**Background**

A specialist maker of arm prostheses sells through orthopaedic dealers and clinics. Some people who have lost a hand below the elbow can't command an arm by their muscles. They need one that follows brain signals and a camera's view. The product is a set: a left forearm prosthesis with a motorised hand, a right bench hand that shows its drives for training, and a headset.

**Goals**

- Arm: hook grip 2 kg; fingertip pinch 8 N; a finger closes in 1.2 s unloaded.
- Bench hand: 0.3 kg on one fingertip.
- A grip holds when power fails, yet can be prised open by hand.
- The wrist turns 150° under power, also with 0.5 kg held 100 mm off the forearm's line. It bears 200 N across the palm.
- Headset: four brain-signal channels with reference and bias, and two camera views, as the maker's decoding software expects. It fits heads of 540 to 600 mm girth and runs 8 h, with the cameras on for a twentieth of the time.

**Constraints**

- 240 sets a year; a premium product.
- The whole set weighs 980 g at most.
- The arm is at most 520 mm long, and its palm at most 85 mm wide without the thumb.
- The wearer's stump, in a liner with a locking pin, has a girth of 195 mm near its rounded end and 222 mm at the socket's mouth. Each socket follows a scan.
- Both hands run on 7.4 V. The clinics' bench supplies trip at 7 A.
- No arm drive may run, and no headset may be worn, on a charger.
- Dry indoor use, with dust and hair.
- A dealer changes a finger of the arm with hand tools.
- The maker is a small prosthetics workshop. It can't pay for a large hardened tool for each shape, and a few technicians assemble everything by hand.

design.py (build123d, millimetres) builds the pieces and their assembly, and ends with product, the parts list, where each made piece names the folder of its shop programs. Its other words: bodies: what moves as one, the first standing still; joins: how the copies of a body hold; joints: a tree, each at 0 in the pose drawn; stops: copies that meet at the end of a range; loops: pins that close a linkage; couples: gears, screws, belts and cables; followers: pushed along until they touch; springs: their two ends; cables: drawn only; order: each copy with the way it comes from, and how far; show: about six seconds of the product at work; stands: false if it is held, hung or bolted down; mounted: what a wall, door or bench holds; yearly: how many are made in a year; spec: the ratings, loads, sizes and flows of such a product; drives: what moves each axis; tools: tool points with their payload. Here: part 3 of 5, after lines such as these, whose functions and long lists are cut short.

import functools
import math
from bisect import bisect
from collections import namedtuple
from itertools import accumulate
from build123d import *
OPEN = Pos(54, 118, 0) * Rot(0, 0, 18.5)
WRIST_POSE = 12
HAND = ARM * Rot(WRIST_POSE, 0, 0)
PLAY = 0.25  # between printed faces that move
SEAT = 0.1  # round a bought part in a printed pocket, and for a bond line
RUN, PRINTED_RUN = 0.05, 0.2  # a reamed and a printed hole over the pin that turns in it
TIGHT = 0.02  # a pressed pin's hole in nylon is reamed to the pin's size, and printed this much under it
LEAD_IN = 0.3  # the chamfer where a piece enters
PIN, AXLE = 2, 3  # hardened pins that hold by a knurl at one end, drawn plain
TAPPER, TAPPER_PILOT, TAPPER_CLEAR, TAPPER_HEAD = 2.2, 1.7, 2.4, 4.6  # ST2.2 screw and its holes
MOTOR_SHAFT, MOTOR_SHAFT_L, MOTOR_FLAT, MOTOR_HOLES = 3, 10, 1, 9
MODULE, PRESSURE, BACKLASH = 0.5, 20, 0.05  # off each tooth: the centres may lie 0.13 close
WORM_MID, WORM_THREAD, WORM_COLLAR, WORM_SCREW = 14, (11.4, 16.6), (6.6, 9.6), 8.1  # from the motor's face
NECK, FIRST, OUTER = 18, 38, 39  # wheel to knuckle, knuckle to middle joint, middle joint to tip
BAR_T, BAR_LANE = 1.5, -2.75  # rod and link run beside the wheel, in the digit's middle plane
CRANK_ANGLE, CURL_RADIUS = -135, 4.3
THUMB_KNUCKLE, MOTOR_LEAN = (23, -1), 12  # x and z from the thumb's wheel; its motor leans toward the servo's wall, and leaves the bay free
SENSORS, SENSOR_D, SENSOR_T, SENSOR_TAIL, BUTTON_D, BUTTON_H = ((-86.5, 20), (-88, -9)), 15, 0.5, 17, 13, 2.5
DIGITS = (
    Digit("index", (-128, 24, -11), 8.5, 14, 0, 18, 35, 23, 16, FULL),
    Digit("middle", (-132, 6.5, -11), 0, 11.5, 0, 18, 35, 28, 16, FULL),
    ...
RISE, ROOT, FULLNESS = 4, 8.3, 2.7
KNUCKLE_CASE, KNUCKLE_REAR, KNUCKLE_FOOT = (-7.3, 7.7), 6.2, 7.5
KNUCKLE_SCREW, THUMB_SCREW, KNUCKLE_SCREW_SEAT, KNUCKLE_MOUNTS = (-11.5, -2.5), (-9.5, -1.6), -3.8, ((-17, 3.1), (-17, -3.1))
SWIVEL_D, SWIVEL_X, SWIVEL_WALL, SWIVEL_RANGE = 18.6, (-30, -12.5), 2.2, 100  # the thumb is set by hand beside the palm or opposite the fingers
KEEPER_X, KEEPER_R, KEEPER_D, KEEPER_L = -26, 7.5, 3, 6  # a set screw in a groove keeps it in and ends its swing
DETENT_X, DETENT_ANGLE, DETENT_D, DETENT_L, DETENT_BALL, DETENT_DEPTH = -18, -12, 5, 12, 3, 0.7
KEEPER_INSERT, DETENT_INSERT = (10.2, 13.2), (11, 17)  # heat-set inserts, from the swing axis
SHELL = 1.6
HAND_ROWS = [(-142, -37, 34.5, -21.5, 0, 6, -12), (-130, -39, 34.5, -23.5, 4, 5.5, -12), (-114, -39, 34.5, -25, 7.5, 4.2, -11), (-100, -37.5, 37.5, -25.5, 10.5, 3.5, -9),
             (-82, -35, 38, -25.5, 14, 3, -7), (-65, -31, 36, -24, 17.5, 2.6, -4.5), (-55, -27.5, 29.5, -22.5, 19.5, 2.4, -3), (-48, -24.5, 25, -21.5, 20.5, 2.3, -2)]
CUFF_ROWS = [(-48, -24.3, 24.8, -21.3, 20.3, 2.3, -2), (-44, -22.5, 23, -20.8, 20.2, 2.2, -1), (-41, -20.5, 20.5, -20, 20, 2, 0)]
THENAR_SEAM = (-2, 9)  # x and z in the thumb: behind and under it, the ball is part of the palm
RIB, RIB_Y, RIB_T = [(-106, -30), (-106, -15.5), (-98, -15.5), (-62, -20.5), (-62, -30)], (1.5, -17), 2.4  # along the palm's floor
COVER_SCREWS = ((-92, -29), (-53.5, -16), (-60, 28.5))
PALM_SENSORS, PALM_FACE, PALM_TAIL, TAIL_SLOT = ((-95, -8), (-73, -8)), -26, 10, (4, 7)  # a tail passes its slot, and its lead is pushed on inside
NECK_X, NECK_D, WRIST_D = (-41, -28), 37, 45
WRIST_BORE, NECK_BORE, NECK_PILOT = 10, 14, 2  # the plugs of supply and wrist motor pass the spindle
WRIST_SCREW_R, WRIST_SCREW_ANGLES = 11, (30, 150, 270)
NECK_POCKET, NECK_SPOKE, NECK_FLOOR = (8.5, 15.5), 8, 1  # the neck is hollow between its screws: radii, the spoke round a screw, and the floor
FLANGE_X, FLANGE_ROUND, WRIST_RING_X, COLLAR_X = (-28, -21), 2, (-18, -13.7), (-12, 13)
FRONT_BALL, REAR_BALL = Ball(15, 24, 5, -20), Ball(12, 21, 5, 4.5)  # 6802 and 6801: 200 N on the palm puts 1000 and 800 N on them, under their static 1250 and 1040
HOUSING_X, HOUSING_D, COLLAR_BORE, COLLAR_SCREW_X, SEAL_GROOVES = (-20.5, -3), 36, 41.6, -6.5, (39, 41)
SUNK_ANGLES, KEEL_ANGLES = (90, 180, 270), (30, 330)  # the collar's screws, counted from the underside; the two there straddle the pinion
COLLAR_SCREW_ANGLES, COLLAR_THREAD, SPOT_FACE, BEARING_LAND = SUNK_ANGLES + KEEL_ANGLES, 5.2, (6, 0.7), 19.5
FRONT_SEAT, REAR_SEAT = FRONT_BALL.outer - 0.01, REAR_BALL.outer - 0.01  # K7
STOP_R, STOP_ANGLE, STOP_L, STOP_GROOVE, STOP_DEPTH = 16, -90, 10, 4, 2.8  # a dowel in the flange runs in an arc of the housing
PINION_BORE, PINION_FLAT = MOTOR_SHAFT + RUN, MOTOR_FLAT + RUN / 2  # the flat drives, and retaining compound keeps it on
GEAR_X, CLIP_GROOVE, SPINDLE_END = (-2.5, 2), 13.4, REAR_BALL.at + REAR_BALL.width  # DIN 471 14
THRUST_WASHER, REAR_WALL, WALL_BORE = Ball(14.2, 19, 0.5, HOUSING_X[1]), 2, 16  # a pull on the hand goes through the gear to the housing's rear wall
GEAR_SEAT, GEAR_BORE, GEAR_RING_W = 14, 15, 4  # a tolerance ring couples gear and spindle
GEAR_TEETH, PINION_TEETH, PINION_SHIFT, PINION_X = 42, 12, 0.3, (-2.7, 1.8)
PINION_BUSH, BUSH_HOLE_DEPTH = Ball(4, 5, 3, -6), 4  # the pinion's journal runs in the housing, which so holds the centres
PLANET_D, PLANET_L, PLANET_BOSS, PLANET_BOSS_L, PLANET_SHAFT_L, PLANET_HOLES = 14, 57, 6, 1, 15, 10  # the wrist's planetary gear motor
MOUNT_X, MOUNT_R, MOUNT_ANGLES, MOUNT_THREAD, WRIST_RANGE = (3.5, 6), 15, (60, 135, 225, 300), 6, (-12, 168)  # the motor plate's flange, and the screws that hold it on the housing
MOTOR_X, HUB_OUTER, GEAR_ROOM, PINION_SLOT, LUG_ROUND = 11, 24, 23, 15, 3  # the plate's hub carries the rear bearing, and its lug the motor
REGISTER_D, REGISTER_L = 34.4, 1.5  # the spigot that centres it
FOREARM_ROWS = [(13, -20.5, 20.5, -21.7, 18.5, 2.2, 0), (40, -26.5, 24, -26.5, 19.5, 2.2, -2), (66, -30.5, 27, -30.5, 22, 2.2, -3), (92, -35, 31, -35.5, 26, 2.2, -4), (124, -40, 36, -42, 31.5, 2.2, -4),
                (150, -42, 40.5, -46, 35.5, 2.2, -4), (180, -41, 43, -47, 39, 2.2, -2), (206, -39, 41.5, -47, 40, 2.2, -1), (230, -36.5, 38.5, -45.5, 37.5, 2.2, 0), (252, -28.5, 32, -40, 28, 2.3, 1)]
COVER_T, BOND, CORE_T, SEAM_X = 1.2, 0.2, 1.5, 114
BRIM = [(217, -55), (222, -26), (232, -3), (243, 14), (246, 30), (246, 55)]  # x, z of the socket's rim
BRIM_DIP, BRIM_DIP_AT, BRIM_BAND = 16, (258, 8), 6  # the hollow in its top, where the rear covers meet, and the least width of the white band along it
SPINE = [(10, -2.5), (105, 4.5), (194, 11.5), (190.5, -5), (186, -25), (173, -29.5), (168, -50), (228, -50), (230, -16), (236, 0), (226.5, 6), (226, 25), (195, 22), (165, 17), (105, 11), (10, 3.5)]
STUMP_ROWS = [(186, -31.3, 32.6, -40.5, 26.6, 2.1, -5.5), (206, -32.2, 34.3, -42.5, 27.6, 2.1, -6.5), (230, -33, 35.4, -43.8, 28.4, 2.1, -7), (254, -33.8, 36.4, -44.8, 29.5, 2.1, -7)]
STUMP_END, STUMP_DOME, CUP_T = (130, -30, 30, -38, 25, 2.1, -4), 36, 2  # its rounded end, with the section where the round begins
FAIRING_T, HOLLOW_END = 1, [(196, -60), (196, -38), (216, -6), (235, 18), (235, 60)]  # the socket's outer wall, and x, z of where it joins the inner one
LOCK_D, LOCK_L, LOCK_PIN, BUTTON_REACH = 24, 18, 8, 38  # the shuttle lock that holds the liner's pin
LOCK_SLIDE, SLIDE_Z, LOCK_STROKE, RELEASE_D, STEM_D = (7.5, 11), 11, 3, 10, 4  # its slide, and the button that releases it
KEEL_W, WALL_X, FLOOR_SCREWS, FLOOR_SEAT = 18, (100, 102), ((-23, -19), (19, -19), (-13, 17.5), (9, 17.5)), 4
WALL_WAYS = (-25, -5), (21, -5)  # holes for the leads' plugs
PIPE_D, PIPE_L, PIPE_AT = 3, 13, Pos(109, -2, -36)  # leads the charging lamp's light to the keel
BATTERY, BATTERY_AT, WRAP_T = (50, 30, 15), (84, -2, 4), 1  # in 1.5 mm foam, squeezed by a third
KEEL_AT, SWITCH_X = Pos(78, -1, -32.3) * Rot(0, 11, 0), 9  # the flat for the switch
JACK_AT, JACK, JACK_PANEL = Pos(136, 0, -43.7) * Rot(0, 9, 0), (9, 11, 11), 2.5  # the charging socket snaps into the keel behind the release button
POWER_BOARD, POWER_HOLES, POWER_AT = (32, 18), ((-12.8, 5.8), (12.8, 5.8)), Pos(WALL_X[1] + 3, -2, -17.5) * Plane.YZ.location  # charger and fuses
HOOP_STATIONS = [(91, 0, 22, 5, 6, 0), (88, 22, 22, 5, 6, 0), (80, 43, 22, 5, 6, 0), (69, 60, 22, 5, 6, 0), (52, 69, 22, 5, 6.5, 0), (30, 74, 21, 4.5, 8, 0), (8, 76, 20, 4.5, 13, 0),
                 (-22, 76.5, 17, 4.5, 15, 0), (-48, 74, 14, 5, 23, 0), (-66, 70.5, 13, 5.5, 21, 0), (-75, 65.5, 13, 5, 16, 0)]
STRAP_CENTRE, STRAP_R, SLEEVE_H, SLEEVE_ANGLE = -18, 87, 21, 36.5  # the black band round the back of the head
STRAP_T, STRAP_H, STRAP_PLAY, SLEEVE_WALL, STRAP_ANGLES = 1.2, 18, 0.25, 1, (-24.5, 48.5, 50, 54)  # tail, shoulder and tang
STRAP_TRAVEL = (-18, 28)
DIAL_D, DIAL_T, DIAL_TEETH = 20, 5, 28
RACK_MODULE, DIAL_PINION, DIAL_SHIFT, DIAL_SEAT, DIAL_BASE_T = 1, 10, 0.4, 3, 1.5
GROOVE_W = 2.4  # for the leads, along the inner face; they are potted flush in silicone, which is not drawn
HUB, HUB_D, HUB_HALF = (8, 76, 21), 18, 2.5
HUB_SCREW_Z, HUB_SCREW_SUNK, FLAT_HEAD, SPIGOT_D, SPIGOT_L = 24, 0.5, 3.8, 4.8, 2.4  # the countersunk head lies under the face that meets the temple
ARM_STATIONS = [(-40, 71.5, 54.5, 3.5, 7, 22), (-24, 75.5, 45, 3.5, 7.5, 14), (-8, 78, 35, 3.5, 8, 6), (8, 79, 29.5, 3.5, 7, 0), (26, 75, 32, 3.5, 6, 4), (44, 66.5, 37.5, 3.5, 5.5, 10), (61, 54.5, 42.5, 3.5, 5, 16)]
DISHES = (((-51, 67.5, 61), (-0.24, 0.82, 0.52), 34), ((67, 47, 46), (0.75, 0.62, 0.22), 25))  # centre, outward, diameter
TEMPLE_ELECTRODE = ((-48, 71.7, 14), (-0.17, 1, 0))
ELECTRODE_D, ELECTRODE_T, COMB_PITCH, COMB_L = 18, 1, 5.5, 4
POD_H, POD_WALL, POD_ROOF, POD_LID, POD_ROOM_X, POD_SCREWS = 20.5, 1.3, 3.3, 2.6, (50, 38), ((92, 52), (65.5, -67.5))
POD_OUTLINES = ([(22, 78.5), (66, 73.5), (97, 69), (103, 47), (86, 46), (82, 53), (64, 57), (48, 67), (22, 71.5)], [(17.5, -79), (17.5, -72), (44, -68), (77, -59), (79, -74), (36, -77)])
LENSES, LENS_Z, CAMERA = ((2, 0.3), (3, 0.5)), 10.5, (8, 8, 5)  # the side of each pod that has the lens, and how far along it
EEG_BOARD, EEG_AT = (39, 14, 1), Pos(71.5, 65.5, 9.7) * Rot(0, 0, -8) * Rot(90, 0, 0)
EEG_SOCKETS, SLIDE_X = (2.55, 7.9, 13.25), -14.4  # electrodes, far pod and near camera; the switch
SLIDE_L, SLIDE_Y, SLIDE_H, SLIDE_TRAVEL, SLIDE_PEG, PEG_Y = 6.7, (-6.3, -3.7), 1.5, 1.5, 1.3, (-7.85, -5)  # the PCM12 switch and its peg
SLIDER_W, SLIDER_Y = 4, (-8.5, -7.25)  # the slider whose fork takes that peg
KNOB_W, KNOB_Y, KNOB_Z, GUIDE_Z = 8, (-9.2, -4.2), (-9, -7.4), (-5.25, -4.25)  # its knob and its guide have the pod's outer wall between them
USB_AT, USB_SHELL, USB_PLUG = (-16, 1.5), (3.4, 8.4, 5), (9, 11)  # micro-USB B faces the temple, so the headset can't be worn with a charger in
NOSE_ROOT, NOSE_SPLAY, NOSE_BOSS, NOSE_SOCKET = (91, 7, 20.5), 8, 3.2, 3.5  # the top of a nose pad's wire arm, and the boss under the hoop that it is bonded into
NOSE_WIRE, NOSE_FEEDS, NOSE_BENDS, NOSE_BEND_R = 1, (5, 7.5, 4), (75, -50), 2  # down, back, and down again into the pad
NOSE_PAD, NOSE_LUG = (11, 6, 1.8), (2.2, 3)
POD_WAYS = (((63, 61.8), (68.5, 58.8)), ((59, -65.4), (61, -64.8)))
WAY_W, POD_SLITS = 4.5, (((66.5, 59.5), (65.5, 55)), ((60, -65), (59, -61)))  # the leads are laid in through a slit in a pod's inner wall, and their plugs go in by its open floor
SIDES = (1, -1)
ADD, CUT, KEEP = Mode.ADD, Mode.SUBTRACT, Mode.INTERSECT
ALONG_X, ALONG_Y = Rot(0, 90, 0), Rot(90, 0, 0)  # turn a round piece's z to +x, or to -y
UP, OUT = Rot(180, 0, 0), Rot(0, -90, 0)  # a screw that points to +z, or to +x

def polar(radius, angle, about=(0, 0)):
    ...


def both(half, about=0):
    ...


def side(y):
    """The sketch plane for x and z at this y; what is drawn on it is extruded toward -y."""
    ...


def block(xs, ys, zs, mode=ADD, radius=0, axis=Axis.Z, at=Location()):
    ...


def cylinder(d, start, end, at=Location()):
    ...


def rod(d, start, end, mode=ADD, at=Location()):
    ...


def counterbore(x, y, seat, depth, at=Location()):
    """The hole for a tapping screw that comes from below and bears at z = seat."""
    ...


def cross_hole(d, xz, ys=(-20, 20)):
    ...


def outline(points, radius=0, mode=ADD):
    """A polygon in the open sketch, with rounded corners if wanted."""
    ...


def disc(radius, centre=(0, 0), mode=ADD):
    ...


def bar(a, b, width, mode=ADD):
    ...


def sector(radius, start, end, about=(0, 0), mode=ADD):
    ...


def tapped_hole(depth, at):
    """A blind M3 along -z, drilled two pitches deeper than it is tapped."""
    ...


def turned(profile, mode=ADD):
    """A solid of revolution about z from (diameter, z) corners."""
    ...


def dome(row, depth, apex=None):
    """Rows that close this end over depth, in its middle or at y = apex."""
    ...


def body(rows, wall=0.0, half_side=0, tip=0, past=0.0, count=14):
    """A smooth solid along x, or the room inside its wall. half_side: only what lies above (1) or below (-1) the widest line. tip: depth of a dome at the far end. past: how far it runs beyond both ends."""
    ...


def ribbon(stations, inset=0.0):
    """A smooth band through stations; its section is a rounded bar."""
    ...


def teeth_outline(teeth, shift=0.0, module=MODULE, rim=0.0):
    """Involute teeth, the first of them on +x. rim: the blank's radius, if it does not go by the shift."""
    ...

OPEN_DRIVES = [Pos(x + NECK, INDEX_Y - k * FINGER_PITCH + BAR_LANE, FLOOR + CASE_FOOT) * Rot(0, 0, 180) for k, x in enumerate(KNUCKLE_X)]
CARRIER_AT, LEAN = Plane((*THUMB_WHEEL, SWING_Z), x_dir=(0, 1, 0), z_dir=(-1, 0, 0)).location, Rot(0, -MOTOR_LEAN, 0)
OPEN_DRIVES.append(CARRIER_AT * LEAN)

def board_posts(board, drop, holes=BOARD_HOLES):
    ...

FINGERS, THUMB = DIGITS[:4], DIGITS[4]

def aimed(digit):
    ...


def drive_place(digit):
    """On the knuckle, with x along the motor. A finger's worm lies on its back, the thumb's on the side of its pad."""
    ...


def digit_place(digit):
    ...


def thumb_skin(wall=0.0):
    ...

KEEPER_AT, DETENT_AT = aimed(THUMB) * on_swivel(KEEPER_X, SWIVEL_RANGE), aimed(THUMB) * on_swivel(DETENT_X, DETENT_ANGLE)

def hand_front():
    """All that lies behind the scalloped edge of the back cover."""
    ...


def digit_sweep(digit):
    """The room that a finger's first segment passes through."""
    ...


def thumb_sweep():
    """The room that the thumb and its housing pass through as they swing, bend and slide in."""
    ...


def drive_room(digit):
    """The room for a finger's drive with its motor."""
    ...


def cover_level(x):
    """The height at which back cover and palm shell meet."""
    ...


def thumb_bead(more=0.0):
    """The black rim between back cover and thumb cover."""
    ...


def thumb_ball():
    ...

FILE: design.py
def make_palm_shell():
    """The black chassis of the hand: palm, ball of the thumb, cuff, the seats of the fingers' drives and the sleeve of the thumb's."""
    within, ball = body(HAND_ROWS, SHELL / 2), digit_place(THUMB) * thumb_skin(SHELL / 2)
    (x0, y0), (x1, _) = PALM_SENSORS
    with BuildPart() as part:
        add(digit_place(THUMB) * thumb_ball())
        block((-50, THENAR_SEAM[0]), both(20), (-20, THENAR_SEAM[1]), KEEP, at=digit_place(THUMB))
        add(body(HAND_ROWS, half_side=-1))
        add(thumb_bead())
        with BuildSketch(Plane.XY.offset(PALM_FACE)):  # the flat for the force sensors
            bar((x0, y0), (x1 + 4, y0), SENSOR_D + 2)
        extrude(amount=6)
        add(body(HAND_ROWS, SHELL, -1, past=1), mode=CUT)
        add(body(CUFF_ROWS, count=4))
        add(hand_front(), mode=KEEP)
        seat = Solid.make_box(16, 15.4, 13.5, Plane((-WORM_MID - 13, -7.8, -KNUCKLE_FOOT - 12)))
        heel = Solid.make_box(5, 18, 20, Plane((-WORM_MID - 16.8, -9, -20)))  # the four heels join into a cross beam
        ribs = [Solid.extrude(side(y + RIB_T / 2) * Face(Wire.make_polygon(RIB)), (0, -RIB_T, 0)) for y in RIB_Y]
        for digit in FINGERS[2:]:  # sinks the heads of the mounting screws
            block(both(3.4, KNUCKLE_MOUNTS[0][0]), both(6.5), (-KNUCKLE_FOOT - 3.4, -KNUCKLE_FOOT), radius=3.3, at=drive_place(digit))
        add([(drive_place(digit) * seat).intersect(within).solid() for digit in FINGERS]
            + [web.intersect(within).solid() for web in (*(drive_place(digit) * heel for digit in FINGERS), *ribs)]
            + [cylinder(6.8, (x, y, -35), (x, y, cover_level(x) + 0.5)).intersect(within).solid() for x, y in COVER_SCREWS])
        rod(SWIVEL_D + 2 * SWIVEL_WALL, (SWIVEL_X[0], 0, 0), (SWIVEL_X[1] - PLAY, 0, 0), at=aimed(THUMB))
        rod(2 * DETENT_D, (0, 0, 0), (0, 0, DETENT_INSERT[1]), at=DETENT_AT)
        add(cylinder(KEEPER_D + 4, (0, 0, 0), (0, 0, 30), KEEPER_AT).intersect(ball).solid())
        add([drive_room(digit) for digit in FINGERS], mode=CUT)
        add([digit_sweep(digit) for digit in FINGERS], mode=CUT)
        add(thumb_sweep(), mode=CUT)
        for d, insert, mouth, at in ((DETENT_D, DETENT_INSERT, 22, DETENT_AT), (KEEPER_D, KEEPER_INSERT, 30, KEEPER_AT)):
            rod(d + PRINTED_RUN, (0, 0, 0), (0, 0, mouth), CUT, at)
            rod(d + 1, (0, 0, insert[0]), (0, 0, mouth), CUT, at)
        add([counterbore(x, y, cover_level(x) - 3.5, 5) for x, y in COVER_SCREWS]
            + [counterbore(x, y, -KNUCKLE_FOOT - 1.5, 3, drive_place(digit)) for digit in FINGERS for x, y in KNUCKLE_MOUNTS]
            + [cylinder(3.4, (NECK_X[0] - 8, y, z), (NECK_X[0], y, z)) for y, z in WRIST_SCREWS]
            + [cylinder(NECK_BORE, (NECK_X[0] - 8, 0, 0), (NECK_X[0], 0, 0))], mode=CUT)
        for x, y in PALM_SENSORS:
            block(both(TAIL_SLOT[0] / 2, x + PALM_TAIL + 1.8), both(TAIL_SLOT[1] / 2, y), (PALM_FACE - 1, PALM_FACE + 8), CUT, radius=1)
        rod(NECK_D - 6 + 2 * SEAT, (NECK_X[0] - 1.7, 0, 0), (NECK_X[0], 0, 0), CUT)
    return part.part


# ---- Wrist; the round pieces are drawn along z, which is the arm's x
WRIST_CENTRES = MODULE * (GEAR_TEETH + PINION_TEETH) / 2
WRIST_MOTOR_AT = Pos(MOTOR_X, 0, -WRIST_CENTRES) * OUT
MOUNT_SCREWS = [polar(MOUNT_R, a) for a in MOUNT_ANGLES]
PINION_SPAN, PINION_HUB = (PINION_BUSH.at, PINION_X[1]), (PINION_BUSH.bore - RUN, PINION_X[0] - PINION_BUSH.at)
STOP_ARC = [STOP_ANGLE + WRIST_POSE + end + way * math.degrees((STOP_GROOVE - AXLE - SEAT) / 2 / STOP_R) for end, way in zip(WRIST_RANGE, (1, -1))]  # the centres of the groove's ends
WRIST_SCREWS = [polar(WRIST_SCREW_R, a) for a in WRIST_SCREW_ANGLES]  # y and z on the hand

COLLAR_SCREWS = [Rot(a + 180, 0, 0) * Pos(COLLAR_SCREW_X, 0, WRIST_D / 2 - SPOT_FACE[1] * (a in SUNK_ANGLES)) for a in COLLAR_SCREW_ANGLES]


def make_wrist_neck():
    with BuildPart() as part:
        rod(NECK_D, (NECK_X[0], 0, 0), (NECK_X[1], 0, 0))
        chamfer(part.edges().sort_by(Axis.X)[-1], 1)
        rod(NECK_D - 6, (NECK_X[0] - 1.5, 0, 0), (NECK_X[0], 0, 0))  # pilot in the cuff
        chamfer(part.edges().sort_by(Axis.X)[0], 2 * LEAD_IN)
        rod(NECK_BORE, (NECK_X[0] - 2, 0, 0), (NECK_X[1], 0, 0), CUT)
        chamfer(part.faces().sort_by(Axis.X)[-1].inner_wires()[0].edges(), LEAD_IN)
        with BuildSketch(Plane.YZ.offset(NECK_X[0] + NECK_FLOOR)) as pockets:
            Circle(NECK_POCKET[1])
            Circle(NECK_POCKET[0], mode=CUT)
            for angle in WRIST_SCREW_ANGLES:
                bar((0, 0), polar(NECK_D / 2, angle), NECK_SPOKE, CUT)
            fillet(pockets.vertices(), 1.5)
        extrude(amount=NECK_X[1] - NECK_X[0], mode=CUT)
        for y, z in WRIST_SCREWS:
            rod(3.4, (NECK_X[0] - 2, y, z), (NECK_X[1], y, z), CUT)
    return part.part


def spindle_profile():
    (a, b), bore, step, seat, pilot = FLANGE_X, FRONT_BALL.bore, THRUST_WASHER.at - SEAT, GEAR_X[1] + 0.05, NECK_BORE - SEAT
    return [(pilot - 2 * LEAD_IN, a - NECK_PILOT), (pilot, a - NECK_PILOT + LEAD_IN), (pilot, a), (WRIST_D - 5, a), (WRIST_D, a + 2.5), (WRIST_D, b - 1), (WRIST_D - 2, b), (bore + 2.5, b), (bore + 2.5, FRONT_BALL.at),
            (bore, FRONT_BALL.at), (bore, step - LEAD_IN), (bore - 2 * LEAD_IN, step), (GEAR_SEAT, step), (GEAR_SEAT, seat), (CLIP_GROOVE, seat), (CLIP_GROOVE, seat + 1.1), (GEAR_SEAT, seat + 1.1),
            (GEAR_SEAT, REAR_BALL.at - 0.4), (GEAR_SEAT - 0.4, REAR_BALL.at - 0.2), (REAR_BALL.bore, REAR_BALL.at - 0.2), (REAR_BALL.bore, SPINDLE_END - LEAD_IN), (REAR_BALL.bore - 2 * LEAD_IN, SPINDLE_END)]


def make_wrist_spindle():
    """Hollow for the leads. Its flange is the grey ring behind the neck, and its pilot centres the neck."""
    with BuildPart() as part:
        turned([(WRIST_BORE, FLANGE_X[0] - NECK_PILOT), *spindle_profile(), (WRIST_BORE, SPINDLE_END)])
        fillet([e for e in part.edges().filter_by(GeomType.CIRCLE) if e.radius > WRIST_D / 2 - 0.01], FLANGE_ROUND)
        for y, z in WRIST_SCREWS:
            rod(3, (-z, y, FLANGE_X[0]), (-z, y, FLANGE_X[1]), CUT)
        rod(AXLE, (*polar(STOP_R, STOP_ANGLE), FLANGE_X[0]), (*polar(STOP_R, STOP_ANGLE), FLANGE_X[1]), CUT)
    return part.part


def housing_profile():
    (a, b), (c, d) = HOUSING_X, WRIST_RING_X
    return [(SEAL_GROOVES[0], a), (SEAL_GROOVES[0], c), (WRIST_D - 1, c), (WRIST_D, c + 0.5), (WRIST_D, d - 0.5), (WRIST_D - 1, d), (SEAL_GROOVES[1], d), (SEAL_GROOVES[1], COLLAR_X[0]),
            (HOUSING_D, COLLAR_X[0]), (HOUSING_D, b - REGISTER_L - SEAT), (REGISTER_D - TIGHT, b - REGISTER_L - SEAT), (REGISTER_D - TIGHT, b - LEAD_IN), (REGISTER_D - LEAD_IN, b)]


def housing_bore():
    """From the front face to the rear wall."""
    start, shoulder, wall = HOUSING_X[0], FRONT_BALL.at + FRONT_BALL.width, HOUSING_X[1] - REAR_WALL
    return [(FRONT_SEAT + 2 * LEAD_IN, start), (FRONT_SEAT, start + LEAD_IN), (FRONT_SEAT, shoulder), (BEARING_LAND, shoulder), (BEARING_LAND, wall), (WALL_BORE, wall)]


def make_wrist_housing():
    """It carries the front bearing, the pinion's bush, the motor plate and the stops at which the wrist finds its zero; its white ring shows between two seals."""
    bush, drill = Pos(WRIST_CENTRES, 0, HOUSING_X[1]) * UP, PINION_BUSH.outer - 0.1
    with BuildPart() as part:
        turned([*housing_profile(), (WALL_BORE, HOUSING_X[1]), *housing_bore()[::-1]])
        for angle in COLLAR_SCREW_ANGLES:
            tapped_hole(COLLAR_THREAD, Rot(0, 0, angle) * Pos(HOUSING_D / 2, 0, COLLAR_SCREW_X) * ALONG_X)
        for x, y in MOUNT_SCREWS:
            tapped_hole(MOUNT_THREAD, Pos(x, y, HOUSING_X[1]))
        rod(PINION_BUSH.outer, (0, 0, 0), (0, 0, BUSH_HOLE_DEPTH), CUT, bush)
        rod(drill, (0, 0, 0), (0, 0, BUSH_HOLE_DEPTH + 0.5), CUT, bush)
        add(bush * Pos(0, 0, BUSH_HOLE_DEPTH + 0.5) * Solid.make_cone(drill / 2, 0, 0.3 * drill), mode=CUT)
        with BuildSketch(Plane.XY.offset(HOUSING_X[0])):
            SlotArc(Edge.make_three_point_arc(*(polar(STOP_R, a) for a in (STOP_ARC[0], sum(STOP_ARC) / 2, STOP_ARC[1]))), STOP_GROOVE)
        extrude(amount=STOP_DEPTH, mode=CUT)
    return part.part


def motor_plate_holes():
    return [(WRIST_CENTRES, 0, MOTOR_SHAFT + 1), *((WRIST_CENTRES, y, 1.8) for y in both(PLANET_HOLES / 2)), *((x, y, 3.2) for x, y in MOUNT_SCREWS)]


def motor_plate_bore():
    """From the rim that goes over the housing's spigot to the shoulder behind the bearing."""
    face = HOUSING_X[1]
    return [(REGISTER_D, face - REGISTER_L), (REGISTER_D, face), (GEAR_ROOM, face), (GEAR_ROOM, MOUNT_X[0]), (REAR_SEAT + 2 * LEAD_IN, MOUNT_X[0]), (REAR_SEAT, MOUNT_X[0] + LEAD_IN),
            (REAR_SEAT, SPINDLE_END), (BEARING_LAND, SPINDLE_END), (BEARING_LAND, MOTOR_X)]


def hub_and_lug():
    with BuildSketch() as plan:
        Circle(HUB_OUTER / 2)
        disc(PLANET_D / 2, (WRIST_CENTRES, 0))
        fillet([v for v in plan.vertices() if abs(v.Y) > 1], LUG_ROUND)
    return plan.sketch


def make_motor_plate():
    """The housing's end cap, which bridges the gear. Its screws are tightened once the pinion has found its bush."""
    rim, kept = HOUSING_X[1] - REGISTER_L, hub_and_lug()
    with BuildPart() as part:
        turned([*motor_plate_bore(), (HOUSING_D, MOTOR_X), (HOUSING_D, rim)])
        block(both(HOUSING_D), both(PINION_SLOT / 2), (rim, MOUNT_X[0]), CUT)
        with BuildSketch(Plane.XY.offset(MOUNT_X[1])):
            Circle(HOUSING_D)
            add(kept, mode=CUT)
        extrude(amount=MOTOR_X, mode=CUT)
        rod(PLANET_BOSS + RUN, (WRIST_CENTRES, 0, MOTOR_X - PLANET_BOSS_L - SEAT), (WRIST_CENTRES, 0, MOTOR_X), CUT)
        for x, y, d in motor_plate_holes():
            rod(d, (x, y, HOUSING_X[1]), (x, y, MOTOR_X), CUT)
    return part.part


def collar_profile():
    a, b = COLLAR_X
    return [(WRIST_D - 1, a), (WRIST_D, a + 0.5), (WRIST_D, b - 5), (COLLAR_BORE + 1.6, b)]


def make_collar():
    with BuildPart() as part:
        turned([(COLLAR_BORE, COLLAR_X[0] + LEAD_IN), (COLLAR_BORE + 2 * LEAD_IN, COLLAR_X[0]), *collar_profile(), (COLLAR_BORE + 2 * LEAD_IN, COLLAR_X[1]), (COLLAR_BORE, COLLAR_X[1] - LEAD_IN)])
        for angle in COLLAR_SCREW_ANGLES:
            rod(3.4, (0, 0, COLLAR_SCREW_X), (*polar(WRIST_D, angle), COLLAR_SCREW_X), CUT)
        for angle in SUNK_ANGLES:
            rod(SPOT_FACE[0], (*polar(WRIST_D / 2 - SPOT_FACE[1], angle), COLLAR_SCREW_X), (*polar(WRIST_D, angle), COLLAR_SCREW_X), CUT)
    return part.part


def make_spur(teeth, shift, span, hub, bore, flat=0):
    """A spur gear. hub: diameter and length of the pinion's journal."""
    start = span[0] + hub[1]
    with BuildPart() as part:
        extrude(Pos(0, 0, start) * Face(teeth_outline(teeth, shift)), amount=span[1] - start, dir=(0, 0, 1))
        if hub[1]:
            rod(hub[0], (0, 0, span[0]), (0, 0, span[1]))
        with BuildSketch(Plane.XY.offset(span[0])):
            Circle(bore / 2)
            if flat:
                outline([(flat, -bore), (bore, -bore), (bore, bore), (flat, bore)], mode=CUT)
        extrude(amount=span[1] - span[0], mode=CUT)
    return part.part


def make_wrist_gear():
    return make_spur(GEAR_TEETH, -PINION_SHIFT, GEAR_X, (0, 0), GEAR_BORE)


def make_wrist_pinion():
    return make_spur(PINION_TEETH, PINION_SHIFT, PINION_SPAN, PINION_HUB, PINION_BORE, PINION_FLAT)


def make_circlip():
    with BuildPart() as part:
        with BuildSketch():
            disc(CLIP_GROOVE / 2 + 1.7, (-0.4, 0))
            Circle(CLIP_GROOVE / 2, mode=CUT)
            sector(10, -14, 14, mode=CUT)
        extrude(amount=1)
    return part.part


# ---- Forearm
CORE_IN = COVER_T + BOND + CORE_T
LOCK_AT = Pos(STUMP_END[0] - CUP_T - LOCK_L, BATTERY_AT[1], STUMP_END[6]) * ALONG_X  # z points to the stump, x to the keel
BUTTON_AT = LOCK_AT * Pos(0, 0, SLIDE_Z) * ALONG_X


def brim():
    """All that lies beyond the socket's rim."""
    edge = Edge.make_spline([Vector(x, -60, z) for x, z in BRIM])
    corners = [edge @ 1, (300, -60, BRIM[-1][1]), (300, -60, BRIM[0][1]), edge @ 0]
    return Solid.extrude(Face(Wire([edge, *(Edge.make_line(a, b) for a, b in zip(corners, corners[1:]))])), (0, 120, 0)).fuse(cylinder(2 * BRIM_DIP, (*BRIM_DIP_AT, 0), (*BRIM_DIP_AT, 50)))


def battery_room(more):
    return [both(size / 2 + more, at) for size, at in zip(BATTERY, BATTERY_AT)]


def forearm_length(wall, xs):
    """What lies this far under the forearm's skin, between two places along it."""
    return body(FOREARM_ROWS, wall, past=1.5).intersect(Solid.make_box(xs[1] - xs[0], 120, 120, Plane((xs[0], -60, -60)))).solid()


def make_forearm_core():
    """The nose that enters the collar, a channel for the wrist motor, the battery's seats, and the wall that carries power board and socket."""
    within = body(FOREARM_ROWS, CORE_IN - CORE_T / 2)
    xs, ys, zs = battery_room(WRAP_T)
    with BuildPart() as part:
        add(forearm_length(COVER_T + BOND, (COLLAR_X[1] - 0.5, SEAM_X)))
        block(both(12, SWITCH_X), both(KEEL_W / 2 - 1.2), (-0.6, 3), radius=3, at=KEEL_AT)
        rod(PLANET_D + 3.2, (COLLAR_X[1] + PLAY, 0, -WRIST_CENTRES), (xs[0], 0, -WRIST_CENTRES))
        add(body(FOREARM_ROWS, CORE_IN, past=1.5), mode=CUT)
        rod(COLLAR_BORE - 2 * SEAT, (COLLAR_X[0], 0, 0), (COLLAR_X[1], 0, 0))
        rod(HOUSING_D + 2 * SEAT, (COLLAR_X[0], 0, 0), (MOUNT_X[1] + 2.5, 0, 0), CUT)
        chamfer(part.faces().sort_by(Axis.X)[0].edges(), 2 * LEAD_IN)
        rod(29, (MOUNT_X[1], 0, 0), (COLLAR_X[1], 0, 0), CUT)
        for at in COLLAR_SCREWS:
            rod(3.4, (0, 0, -5), (0, 0, 0), CUT, at)
        add(Solid.make_box(5, 80, zs[1] - zs[0] + 3, Plane((xs[0] - 1.5, -40, zs[0] - 1.5))).intersect(within))  # the battery's front seat
        add(forearm_length(CORE_IN - CORE_T / 2, WALL_X))
        rod(PLANET_D + 0.8, (0, 0, -PLANET_L), (0, 0, MOTOR_X - COLLAR_X[0]), CUT, WRIST_MOTOR_AT)
        block((COLLAR_X[0], COLLAR_X[1] + PLAY), both(4.8), (-WRIST_D, -WRIST_CENTRES), CUT)  # under the collar the channel is a slot
        board_posts(POWER_AT, 7, POWER_HOLES)
        for y, z in FLOOR_SCREWS:
            rod(8, (WALL_X[1] - 5, y, z), (WALL_X[1], y, z))
            rod(4, (WALL_X[1] - 5, y, z), (WALL_X[1], y, z), CUT)  # heat-set inserts
        for y, z in WALL_WAYS:
            rod(WRIST_BORE, (WALL_X[0], y, z), (WALL_X[1], y, z), CUT)
        block(xs, ys, zs, CUT)
        block((xs[0] - 2, xs[0]), both(13, BATTERY_AT[1]), both(5.5, BATTERY_AT[2]), CUT)
        block(both(19.2 / 2, SWITCH_X), both(12.9 / 2), (-2, 8), CUT, at=KEEL_AT)
        block(both(11, SWITCH_X), both(4), (1.4, 8), CUT, at=KEEL_AT)
        rod(PIPE_D + SEAT, (0, 0, -5), (0, 0, 5), CUT, PIPE_AT)
    return part.part


def make_socket():
    """Two walls, joined at the rim: the inner one is lofted through the wearer's sizes, the outer one has the forearm's shape.
    The wearer's liner, which is not drawn, plugs into the lock under the cup; four screws, sunk deep in legs, hold it on the core."""
    x, floor = STUMP_END[0], BUTTON_REACH - LOCK_STROKE - 1
    end, *walls = [(at, y0 - CORE_T, y1 + CORE_T, z0 - CORE_T, z1 + CORE_T, n, mid) for at, y0, y1, z0, z1, n, mid in (STUMP_END, *STUMP_ROWS)]
    with BuildPart() as hollow:  # between the walls; it is open to the front
        add(forearm_length(COVER_T + BOND + FAIRING_T, (SEAM_X + 2.5, HOLLOW_END[-1][0] + 1)))
        with BuildSketch(side(60)):
            outline([*HOLLOW_END, (260, 60), (260, -60)])
        extrude(amount=120, mode=CUT)
        add(body(dome((x - CUP_T, *end[1:]), STUMP_DOME + CUP_T, BATTERY_AT[1]) + walls, count=24), mode=CUT)
        rod(RELEASE_D + 4, (0, 0, floor - CUP_T), (0, 0, BUTTON_REACH + 5), CUT, BUTTON_AT)
    with BuildPart() as part:
        add(forearm_length(COVER_T + BOND, (SEAM_X + SEAT, 260)))
        add(hollow.part, mode=CUT)
        add(forearm_length(CORE_IN + PLAY, (WALL_X[1], SEAM_X + 1)))
        add(forearm_length(CORE_IN + PLAY + CORE_T, (WALL_X[0], SEAM_X + 3)), mode=CUT)
        rod(LOCK_D + 2 * CUP_T, (0, 0, 0), (0, 0, LOCK_L + 5), at=LOCK_AT)
        with BuildSketch(Plane.YZ.offset(WALL_X[1]), mode=Mode.PRIVATE) as webs:  # they tie the legs to the spigot
            for y, z in FLOOR_SCREWS:
                bar((y, z), (1.5 * y, 1.5 * z), 6)
        add(extrude(webs.sketch, amount=SEAM_X - WALL_X[1], mode=Mode.PRIVATE).intersect(body(FOREARM_ROWS, CORE_IN + 1)).solids())
        for y, z in FLOOR_SCREWS:
            rod(8.6, (WALL_X[1], y, z), (x + STUMP_DOME, y, z))
        block(both(JACK[0] / 2 + 2), both(JACK[1] / 2 + 2), (0, JACK_PANEL), radius=2, at=JACK_AT)
        add(body(dome(STUMP_END, STUMP_DOME, BATTERY_AT[1]) + STUMP_ROWS, count=24), mode=CUT)
        add(brim(), mode=CUT)
        rod(LOCK_D + 2 * SEAT, (0, 0, 0), (0, 0, LOCK_L), CUT, LOCK_AT)
        add(LOCK_AT * Pos(0, 0, LOCK_L - 1) * Solid.make_cone(LOCK_PIN / 2 - 0.5, LOCK_PIN / 2 + 4.5, 5), mode=CUT)  # the funnel for the pin
        rod(STEM_D + 2 * PLAY, (0, 0, 0), (0, 0, BUTTON_REACH), CUT, BUTTON_AT)
        rod(RELEASE_D + 1, (0, 0, floor), (0, 0, BUTTON_REACH + 5), CUT, BUTTON_AT)  # the well that the release button sinks into
        block(both(JACK[0] / 2 + SEAT), both(JACK[1] / 2 + SEAT), (-1, JACK_PANEL + 1), CUT, at=JACK_AT)
        rod(PIPE_D + SEAT, (0, 0, -5), (0, 0, 5), CUT, PIPE_AT)
        for y, z in FLOOR_SCREWS:
            rod(3.4, (WALL_X[1], y, z), (x, y, z), CUT)
            rod(6.2, (WALL_X[1] + FLOOR_SEAT, y, z), (x + STUMP_DOME + 5, y, z), CUT)
    return part.part


def make_pin_lock():
    """The liner's pull draws it against the cup. Its far end is shut, so that the pin can't reach the battery."""
    with BuildPart() as part:
        turned([(0, 0), (LOCK_D, 0), (LOCK_D, LOCK_L - 1), (LOCK_D - 2, LOCK_L), (LOCK_PIN, LOCK_L), (LOCK_PIN, 2), (0, 2)])
        block((LOCK_SLIDE[0] - LOCK_STROKE, LOCK_SLIDE[1]), both(3 + RUN), both(3 + RUN, SLIDE_Z), CUT)
        rod(STEM_D + 2 * SEAT, (LOCK_SLIDE[0], 0, SLIDE_Z), (LOCK_D, 0, SLIDE_Z), CUT)
    return part.part


def make_lock_slide():
    """The end of the lock's slide that the button is screwed into; its pawl and its return spring are not drawn."""
    with BuildPart() as part:
        block(both(3), both(3), LOCK_SLIDE)
        rod(STEM_D, (0, 0, 0), (0, 0, LOCK_D), CUT)
    return part.part


def make_lock_button():
    with BuildPart() as part:
        turned([(0, LOCK_SLIDE[0]), (STEM_D, LOCK_SLIDE[0]), (STEM_D, BUTTON_REACH), (RELEASE_D, BUTTON_REACH), (RELEASE_D, BUTTON_REACH + 1), (RELEASE_D - 2, BUTTON_REACH + 2), (0, BUTTON_REACH + 2)])
    return part.part


def make_light_pipe():
    """Its slanted end faces the lamp."""
    with BuildPart() as part:
        rod(PIPE_D, (0, 0, 0), (0, 0, PIPE_L))
        split(bisect_by=Plane((0, 0, PIPE_L - 1.2), z_dir=(1, 0, 1)), keep=Keep.BOTTOM)
    return part.part


def make_pack(size):
    with BuildPart() as part:
        Box(*size)
        fillet(part.edges().filter_by(Axis.X), min(size) / 4)
    return part.part


def make_battery_wrap():
    """It takes knocks, and gives if the cells swell. The leads leave by its window."""
    xs, ys, zs = (both(size / 2 + WRAP_T) for size in BATTERY)
    with BuildPart() as part:
        block(xs, ys, zs)
        add(make_pack(BATTERY), mode=CUT)
        block((0, xs[1]), (7.5, 14), (1, 6.5), CUT)
    return part.part


def make_rocker():
    with BuildPart() as part:
        block(both(9.5), both(6.35), (-11, 0))
        block(both(10.5), both(7.5), (0, 2))
        for way in (-1, 1):
            block(both(0.4, 3.5 * way), both(2.4), (-17, -11))
            extrude(side(3) * Face(Wire.make_polygon([(9 * way, -2.05), (10 * way, -2.05), (9.5 * way, -8), (9 * way, -8)])), amount=6, dir=(0, -1, 0))  # barbs
        with BuildSketch(side(5)):
            outline([(-8, 2), (8, 2), (8, 5), (0, 3.2), (-8, 2.8)])
        extrude(amount=10)
    return part.part


def make_jack():
    """Its oblong body can't turn in the panel, which lies between its rim, on z = 0, and two barbs."""
    with BuildPart() as part:
        block(both(JACK[0] / 2), both(JACK[1] / 2), (0, JACK[2]))
        block(both(JACK[0] / 2 + 1), both(JACK[1] / 2 + 1), (-1.2, 0), radius=1)
        with BuildSketch(Plane.YZ):
            for way in SIDES:
                outline([(way * (JACK[1] / 2 + out), JACK_PANEL + z) for out, z in ((-0.5, RUN), (0.5, RUN), (0, 5), (-0.5, 5))][::way])
        extrude(amount=2, both=True)
        turned([(2.1, -2), (5.7, -2), (5.7, 8), (2.1, 8)], CUT)
    return part.part


@functools.cache
def forearm_skin():
    with BuildPart() as part:
        add(body(FOREARM_ROWS))
        add(body(FOREARM_ROWS, COVER_T, past=1), mode=CUT)
        add(brim(), mode=CUT)
        with BuildSketch(Plane.XY.offset(-8)):
            outline(SPINE, 2.5)
        add(extrude(amount=70, mode=Mode.PRIVATE).cut(Pos(-BRIM_BAND, 0, 0) * brim()), mode=CUT)
        block((0, 260), both(KEEL_W / 2), (-60, -8), CUT)
        block((215, 260), both(0.15, BRIM_DIP_AT[1]), (0, 60), CUT)  # where the rear covers meet
    return part.part


def make_forearm_cover(rear, thumb_side):
    with BuildPart() as part:
        add(forearm_skin())
        block((SEAM_X + 0.15, 260) if rear else (0, SEAM_X - 0.15), both(60), both(60), KEEP)
    return sorted(part.solids(), key=lambda s: s.center().Y)[-1 if thumb_side else 0]


# ---- Headset
NAPE = Pos(STRAP_CENTRE, 0, SLEEVE_H / 2) * Rot(0, 0, 180)  # the centre of straps and sleeve; x points to the dial
STRAP_LANES = [both(STRAP_T / 2, r) for r in both((STRAP_T + STRAP_PLAY) / 2, STRAP_R)]
DIAL_PITCH_R, DIAL_TIP_R = RACK_MODULE * DIAL_PINION / 2, RACK_MODULE * (DIAL_PINION / 2 + DIAL_SHIFT + 1)


def mirrored(stations):
    """Both sides of a band that is given from its middle outward."""
    return [(s[0], -s[1], *s[2:]) for s in stations[:0:-1]] + list(stations)


def facing(centre, outward, way=1):
    """A place on the head whose z points to the scalp."""
    return Plane((centre[0], way * centre[1], centre[2]), z_dir=(-outward[0], -way * outward[1], -outward[2])).location


@functools.cache
def hoop_band(more=0.0):
    return ribbon(mirrored(HOOP_STATIONS), -more)


def lead_way(stations, depth):
    """Stations for a lead, or its groove, this far under the band's inner face."""
    out = []
    for k, (x, y, z, thick, _, lean) in enumerate(stations):
        a, b = stations[max(k - 1, 0)], stations[min(k + 1, len(stations) - 1)]
        inward = Vector(b[1] - a[1], a[0] - b[0], 0).normalized()
        inward = inward if inward.dot(Vector(x, y, 0)) < 0 else -inward
        inward = inward * math.cos(math.radians(lean)) - Vector(0, 0, math.sin(math.radians(lean)))
        out.append((*(Vector(x, y, z) + inward * (thick / 2 - depth)), 3, GROOVE_W, lean))
    return out


def arc_band(radii, zs, angles, mode=ADD, at=Location()):
    face = Face(Wire.make_polygon([(radii[0], 0, zs[0]), (radii[1], 0, zs[0]), (radii[1], 0, zs[1]), (radii[0], 0, zs[1])]))
    add(at * Rot(0, 0, angles[0]) * Solid.revolve(face, angles[1] - angles[0], Axis.Z), mode=mode)


def hub_screw_place(way):
    return Pos(HUB[0], way * (HUB[1] - HUB_HALF + HUB_SCREW_SUNK), HUB_SCREW_Z) * Rot(90 * way, 0, 0)


def nose_arm_place(way):
    """Its x points back toward the face."""
    return Pos(NOSE_ROOT[0], way * NOSE_ROOT[1], NOSE_ROOT[2]) * Rot(0, 0, 180 - way * NOSE_SPLAY)


def nose_arm_path():
    at, heading, edges = (0, 0), -90, []
    for feed, bend in zip(NOSE_FEEDS, (*NOSE_BENDS, 0)):
        edges.append(Edge.make_line(at, at := polar(feed, heading, at)))
        if bend:
            inward = heading + math.copysign(90, bend)
            arc = [polar(-NOSE_BEND_R, inward + share * bend, polar(NOSE_BEND_R, inward, at)) for share in (0, 0.5, 1)]
            edges.append(Edge.make_three_point_arc(*arc))
            at, heading = arc[-1], heading + bend
    return Plane.XZ * Wire(edges)


def make_nose_arm():
    """Soft stainless wire, which is bent to suit the wearer."""
    with BuildPart() as part:
        with BuildSketch():
            Circle(NOSE_WIRE / 2)
        sweep(path=nose_arm_path())
    return part.part


def nose_pad_place(way):
    """On the arm's end; z runs up the wire, and y points to the nose."""
    return nose_arm_place(way) * Pos(nose_arm_path() @ 1) * Rot(0, -sum(NOSE_BENDS), 90 - 90 * way)


def make_nose_pad():
    """A soft oval, with a socket on its back for the arm."""
    (length, width, thick), (lug, deep) = NOSE_PAD, NOSE_LUG
    with BuildPart() as part:
        with BuildSketch(side(lug / 2 - 0.3 + thick)):
            with Locations((0, 1)):
                Ellipse(length / 2, width / 2, rotation=90)
        extrude(amount=thick)
        fillet(part.edges().filter_by(GeomType.ELLIPSE), 0.8)
        rod(lug, (0, 0, -1), (0, 0, deep))
        rod(NOSE_WIRE + RUN, (0, 0, 0), (0, 0, deep), CUT)
    return part.part


def make_hoop():
    x, y, z = HUB
    with BuildPart() as part:
        add(hoop_band())
        add([cylinder(HUB_D - 4, (x, way * (y - HUB_HALF), z), (x, way * (y + HUB_HALF), z)) for way in SIDES]
            + [cylinder(ELECTRODE_D + 1, (0, 0, -2.5), (0, 0, 0), facing(*TEMPLE_ELECTRODE, way)) for way in SIDES]
            + [cylinder(NOSE_BOSS, (0, 0, -NOSE_SOCKET), (0, 0, 0), nose_arm_place(way)) for way in SIDES])
        add([cylinder(NOSE_WIRE + SEAT, (0, 0, -NOSE_SOCKET), (0, 0, 0), nose_arm_place(way)) for way in SIDES], mode=CUT)
        add([cylinder(ELECTRODE_D + 1, (0, 0, 0), (0, 0, 5), facing(*TEMPLE_ELECTRODE, way)) for way in SIDES]
            + [cylinder(d, (x, way * start, HUB_SCREW_Z), (x, way * (y + 5), HUB_SCREW_Z)) for way in SIDES for d, start in ((TAPPER_CLEAR, y - 5), (SPIGOT_D + 2 * SEAT, y + HUB_HALF - SPIGOT_L))], mode=CUT)
        add([hub_screw_place(way) * Pos(0, 0, (TAPPER - FLAT_HEAD) / 2) * Solid.make_cone(TAPPER / 2, FLAT_HEAD / 2 + PLAY, (FLAT_HEAD - TAPPER) / 2 + PLAY) for way in SIDES]
            + [cylinder(FLAT_HEAD + 2 * PLAY, (0, 0, PLAY), (0, 0, 2), hub_screw_place(way)) for way in SIDES], mode=CUT)
        for at in (NAPE, NAPE * UP):  # each end is cut square, and slotted for a strap's tang
            arc_band(both(5, STRAP_R), both(SLEEVE_H), (SLEEVE_ANGLE, STRAP_ANGLES[2]), CUT, at)
            arc_band(both(STRAP_T / 2 + SEAT, sum(STRAP_LANES[0]) / 2), both(SLEEVE_H), (SLEEVE_ANGLE, STRAP_ANGLES[3] + 0.2), CUT, at)
        add(ribbon(lead_way(mirrored(HOOP_STATIONS), 0.1)).split(Plane.YZ.offset(TEMPLE_ELECTRODE[0][0])), mode=CUT)  # the leads' groove, from temple to temple
    return part.part


def make_strap(lane):
    """One edge of its slot is a rack. The straps overlap in the sleeve, one with its rack under the dial's pinion, the other over it."""
    radii, (tail, shoulder, tang, end) = STRAP_LANES[lane], STRAP_ANGLES
    radius, pitch, crest, root = sum(radii) / 2, math.pi * RACK_MODULE, DIAL_TIP_R - 2 * RACK_MODULE, DIAL_TIP_R + RACK_MODULE / 4
    gap = lambda depth: (pitch / 2 + PLAY) / 2 + (crest + RACK_MODULE - depth) * math.tan(math.radians(PRESSURE))
    with BuildPart() as part:
        arc_band(radii, both(STRAP_H / 2), (tail, tang))
        arc_band(both(2.3, STRAP_R), both(STRAP_H / 2), (shoulder, tang))
        arc_band(STRAP_LANES[0], both(STRAP_H / 2), (tang, end))
        arc_band(both(STRAP_T, radius), (-crest, root), [math.degrees(s / radius) for s in (-STRAP_TRAVEL[1] - DIAL_TIP_R, DIAL_TIP_R + 1 - STRAP_TRAVEL[0])], CUT)
        with BuildSketch(Plane.YZ.offset(radius), mode=Mode.PRIVATE) as tooth_gap:
            outline([(way * gap(depth), -depth) for way, depth in ((-1, crest - 0.1), (-1, root), (1, root), (1, crest - 0.1))])
        cutter = extrude(tooth_gap.sketch, amount=STRAP_T, both=True, mode=Mode.PRIVATE)
        add([Rot(0, 0, math.degrees(k * pitch / radius)) * cutter for k in range(-round(STRAP_TRAVEL[1] / pitch) - 1, 2 - round(STRAP_TRAVEL[0] / pitch))], mode=CUT)
    return part.part


def make_strap_sleeve():
    """It keeps both racks in mesh and off the hair, and carries the dial."""
    room = STRAP_T + 1.5 * STRAP_PLAY
    with BuildPart() as part:
        arc_band(both(room + SLEEVE_WALL, STRAP_R), both(SLEEVE_H / 2), both(SLEEVE_ANGLE))
        fillet(part.edges().filter_by(GeomType.CIRCLE), SLEEVE_WALL)
        rod(DIAL_D - 2, (STRAP_R, 0, 0), (STRAP_R + DIAL_SEAT, 0, 0))
        arc_band(both(room, STRAP_R), both(STRAP_H / 2 + STRAP_PLAY), both(SLEEVE_ANGLE + 1), CUT)
        rod(2 * (DIAL_TIP_R + PLAY), (STRAP_R, 0, 0), (STRAP_R + DIAL_SEAT, 0, 0), CUT)
    return part.part


def make_electrode_arm(way):
    """A hub, and two sprung arms that end in dishes."""
    x, y, z = HUB
    with BuildPart() as part:
        add(ribbon(ARM_STATIONS))
        with BuildSketch(mode=Mode.PRIVATE) as cap:
            outline([(0, 0), (HUB_D / 2, 0), (HUB_D / 2, 2), (HUB_D / 2 - 2, 3.4), (0, 3.9)])
        add(Pos(x, y + HUB_HALF, z) * Rot(-90, 0, 0) * revolve(Plane.XZ * cap.sketch, Axis.Z, mode=Mode.PRIVATE))
        for centre, outward, d in DISHES:
            rim = Wire([Edge.make_line((0, 0, 0), (d / 2, 0, 0)), Edge.make_line((d / 2, 0, 0), (d / 2, 0, -1.2)), Edge.make_three_point_arc((d / 2, 0, -1.2), (d / 4, 0, -3.7), (0, 0, -4.5)), Edge.make_line((0, 0, -4.5), (0, 0, 0))])
            at = facing(centre, outward) * Pos(0, 0, 1.8)
            add(at * Solid.revolve(Face(rim), 360, Axis.Z))
            rod(ELECTRODE_D + 2 * SEAT, (0, 0, -0.5), (0, 0, 5), CUT, at)
        add(ribbon(lead_way(ARM_STATIONS, -0.2)), mode=CUT)
        rod(HUB_D - 3.6, (x, y - 5, z), (x, y + HUB_HALF, z), CUT)
        add(hoop_band(0.2), mode=CUT)
        rod(SPIGOT_D, (x, y + HUB_HALF - SPIGOT_L, HUB_SCREW_Z), (x, y + HUB_HALF + 1, HUB_SCREW_Z))
        rod(TAPPER_PILOT, (x, y, HUB_SCREW_Z), (x, y + HUB_HALF + 2.6, HUB_SCREW_Z), CUT)
        if way < 0:
            mirror(about=Plane.XZ, mode=Mode.REPLACE)
    return part.part

def make_electrode():
    """A dry comb electrode with nine gilt pins."""
    with BuildPart() as part:
        rod(ELECTRODE_D, (0, 0, 0), (0, 0, ELECTRODE_T))
        with GridLocations(COMB_PITCH, COMB_PITCH, 3, 3):
            Cylinder(1, ELECTRODE_T + COMB_L, align=(Align.CENTER, Align.CENTER, Align.MIN))
        chamfer(part.edges().group_by(Axis.Z)[-1], 0.5)
    return part.part


def make_dial():
    """Knob, stem and pinion."""
    middle = -DIAL_BASE_T - DIAL_SEAT
    with BuildPart() as part:
        with BuildSketch():
            outline([polar(DIAL_D / 2 - 0.6 * (k % 2), 180 * k / DIAL_TEETH) for k in range(2 * DIAL_TEETH)])
        extrude(amount=DIAL_T)
        rod(7, (0, 0, middle), (0, 0, 0))
        extrude(Pos(0, 0, middle) * Face(teeth_outline(DIAL_PINION, DIAL_SHIFT, RACK_MODULE)), amount=STRAP_T + STRAP_PLAY / 2, both=True)
    return part.part


def make_dial_base():
    """It holds the ratchet, and its pilot enters the sleeve."""
    pilot = 2 * (DIAL_TIP_R + PLAY - SEAT)
    with BuildPart() as part:
        turned([(7 + RUN, -DIAL_BASE_T - 1), (pilot, -DIAL_BASE_T - 1), (pilot, -DIAL_BASE_T), (DIAL_D - 3, -DIAL_BASE_T), (DIAL_D - 3, -RUN), (7 + RUN, -RUN)])
    return part.part


def lens_place(k):
    """On the outside of a pod's front wall; z looks out."""
    (a, b), share = POD_OUTLINES[k][LENSES[k][0]:][:2], LENSES[k][1]
    along = Vector(b) - Vector(a)
    out = along.rotate(Axis.Z, 90)
    return Plane(Vector(a) + along * share + Vector(0, 0, LENS_Z), x_dir=along, z_dir=out).location


def pod_room(k, wall):
    with BuildSketch() as sketch:
        outline(POD_OUTLINES[k], 2.5)
        offset(amount=-wall)
        outline([(POD_ROOM_X[k] + wall, -90), (120, -90), (120, 90), (POD_ROOM_X[k] + wall, 90)], mode=KEEP)
    return sketch.sketch


def make_pod(k):
    """A camera pod under the hoop. The large one holds the board, the small one the cell."""
    tail, roof = min(x for x, _ in POD_OUTLINES[k]), POD_H - POD_ROOF
    with BuildPart() as part:
        with BuildSketch():
            outline(POD_OUTLINES[k], 2.5)
        extrude(amount=POD_H)
        fillet(part.faces().sort_by(Axis.Z)[-1].edges(), 1.8)
        with BuildSketch(side(90)):
            outline([(tail - 1, -1), (POD_ROOM_X[k], -1), (POD_ROOM_X[k], 0), (tail - 1, 12)])
        extrude(amount=180, mode=CUT)
        rod(7, (0, 0, -1), (0, 0, 1.5), at=lens_place(k))
        extrude(pod_room(k, POD_WALL), amount=roof, mode=CUT)
        x, y = POD_SCREWS[k]
        rod(4.6, (x, y, POD_LID), (x, y, roof + 0.5))
        rod(TAPPER_PILOT, (x, y, 0), (x, y, 10), CUT)
        if k == 0:  # slotted ribs for the board
            for x in (-1, EEG_BOARD[0] / 2 - 1):
                block(both(1.8, x), (EEG_BOARD[1] / 2 - 0.8, EEG_BOARD[1] / 2 + 1.2), (-1.2, EEG_BOARD[2] + 1.2), at=EEG_AT)
            end, high, mouth = -EEG_BOARD[0] / 2, (-EEG_BOARD[1] / 2 - SEAT, EEG_BOARD[1] / 2 + 1), EEG_BOARD[2] + USB_SHELL[2]
            block((end - 1.8, end + 0.8), high, (-1.5, EEG_BOARD[2] + 1.3), at=EEG_AT)  # the post that takes the plug's push and pull
            block((USB_AT[0] - 3.2, USB_AT[0] + 5.8), high, (mouth - 2.8, mouth), radius=1, axis=Axis.Y, at=EEG_AT)  # the socket's surround, which the lid lies on
            block(both(USB_SHELL[0] / 2, USB_AT[0]), (-POD_H, USB_AT[1] + USB_SHELL[1] / 2), (0, mouth + 1), CUT, at=EEG_AT)
            block(*map(both, (size / 2 for size in USB_PLUG), USB_AT), (mouth, mouth + 5), CUT, at=EEG_AT)
            block(both(EEG_BOARD[0] / 2 + SEAT), (-POD_H, EEG_BOARD[1] / 2), (-SEAT, EEG_BOARD[2] + SEAT), CUT, at=EEG_AT)
            block(both((SLIDER_W + SLIDE_TRAVEL) / 2, SLIDE_X), (-POD_H, SLIDER_Y[1] + PLAY), (KNOB_Z[0], GUIDE_Z[1]), CUT, at=EEG_AT)  # the notch that ends the slider's travel
        rod(4.6, (0, 0, -3), (0, 0, 2), CUT, lens_place(k))
        with BuildSketch(Plane.XY.offset(roof - 1)):  # for the leads
            bar(*POD_WAYS[k], WAY_W)
        extrude(amount=POD_H, mode=CUT)
        with BuildSketch():
            bar(*POD_SLITS[k], WAY_W)
        extrude(amount=POD_H, mode=CUT)
        add(hoop_band(SEAT), mode=CUT)
    return part.part


def make_pod_lid(k):
    (x, y), walls = POD_SCREWS[k], ((pod_room(k, POD_WALL + 0.6), POD_LID), (pod_room(k, POD_WALL), POD_H - POD_ROOF - 1))
    with BuildPart() as part:
        extrude(pod_room(k, POD_WALL + 0.15), amount=POD_LID)
        for wall, high in walls:  # the tongue that shuts the leads' slit
            with BuildSketch():
                bar(*POD_SLITS[k], WAY_W - 2 * PLAY)
                outline(POD_OUTLINES[k], mode=KEEP)
                add(wall, mode=CUT)
            extrude(amount=high, dir=(0, 0, 1))
        rod(TAPPER_CLEAR, (x, y, 0), (x, y, POD_LID), CUT)
        rod(TAPPER_HEAD, (x, y, 0), (x, y, POD_LID - 0.8), CUT)
        if k == 0:  # forks for the board's lower edge, a tongue under the USB socket, and the slider's bed
            floor, edge = -EEG_AT.position.Z, -EEG_BOARD[1] / 2
            for x in (-1, EEG_BOARD[0] / 2 - 2):
                block(both(1.5, x), (floor, edge + 0.8), (-1.2, EEG_BOARD[2] + 1.2), at=EEG_AT)
            block(both(EEG_BOARD[0]), (edge, 0), (-SEAT, EEG_BOARD[2] + SEAT), CUT, at=EEG_AT)
            block(both(USB_SHELL[0] / 2 - 0.15, USB_AT[0]), (floor, USB_AT[1] - USB_SHELL[1] / 2), (EEG_BOARD[2] + SEAT, EEG_BOARD[2] + USB_SHELL[2] - 0.5), at=EEG_AT)
            block(both((SLIDER_W + SLIDE_TRAVEL) / 2 - PLAY, SLIDE_X), (floor, edge), (KNOB_Z[1] + 0.4, GUIDE_Z[1]), at=EEG_AT)
            for width, zs in ((SLIDER_W, (KNOB_Z[1], EEG_BOARD[2])), (KNOB_W, (KNOB_Z[1], GUIDE_Z[1] + PLAY))):
                block(both((width + SLIDE_TRAVEL) / 2 + PLAY, SLIDE_X), (SLIDER_Y[0] - PLAY, edge), zs, CUT, at=EEG_AT)
    return part.part


def make_slide_switch():
    with BuildPart() as part:
        block(both(SLIDE_L / 2), SLIDE_Y, (-SLIDE_H, 0))
        block(both((SLIDE_PEG + SLIDE_TRAVEL) / 2 + RUN), (SLIDE_Y[0], PEG_Y[1] + RUN), both(0.4 + RUN, -SLIDE_H / 2), CUT)
    return part.part


def make_switch_peg():
    with BuildPart() as part:
        block(both(SLIDE_PEG / 2), PEG_Y, both(0.4, -SLIDE_H / 2))
    return part.part


def make_switch_slider():
    """It brings the switch out to a ridged knob on the pod's outer wall."""
    with BuildPart() as part:
        block(both(SLIDER_W / 2), SLIDER_Y, (KNOB_Z[1], EEG_BOARD[2] - PLAY))
        block(both(KNOB_W / 2), (SLIDER_Y[0], KNOB_Y[1]), GUIDE_Z)
        block(both(KNOB_W / 2), KNOB_Y, KNOB_Z, radius=1)
        block(both(SLIDER_W / 2), (SLIDER_Y[0], SLIDE_Y[0] - PLAY), (GUIDE_Z[1], -PLAY))
        block(both(SLIDE_PEG / 2 + SEAT), (SLIDER_Y[0], SLIDE_Y[0]), (-1.8, EEG_BOARD[2]), CUT)
        for x in (-2, 0, 2):
            cross_hole(1, (x, KNOB_Z[0]))
    return part.part


def make_camera():
    with BuildPart() as part:
        block(both(CAMERA[0] / 2), both(CAMERA[1] / 2), (-CAMERA[2], 0))
        rod(4.4, (0, 0, 0), (0, 0, 2.2))
    return part.part


def make_eeg_board():
    with BuildPart() as part:
        with BuildSketch():
            RectangleRounded(*EEG_BOARD[:2], 1)
        extrude(amount=EEG_BOARD[2])
    return part.part


# ---- Where every copy stands. Drives 1 to 5 are the open hand's, 6 to 10 the arm's, each from index to thumb.
OPEN_AT = [OPEN * drive for drive in OPEN_DRIVES]
FIRST_AT = [at * Pos(NECK, BAR_LANE, 0) for at in OPEN_AT[:4]] + [OPEN * CARRIER_AT * Pos(THUMB_KNUCKLE[0], BAR_LANE, THUMB_KNUCKLE[1])]
OUTER_AT = [at * Pos(FIRST, 0, 0) for at in FIRST_AT]
ARM_AT = [HAND * drive_place(digit) for digit in DIGITS]
ROOT_AT = [HAND * digit_place(digit) for digit in DIGITS]
MIDDLE_AT = [at * Pos(digit.first, 0, RISE) for at, digit in zip(ROOT_AT, DIGITS)]
TIP_AT = [at * Pos(digit.middle, 0, 0) for at, digit in zip(MIDDLE_AT, DIGITS)]
WHEEL_TURNS = [CRANK_ANGLE] * 4 + [CRANK_ANGLE - MOTOR_LEAN] + [0] * 5
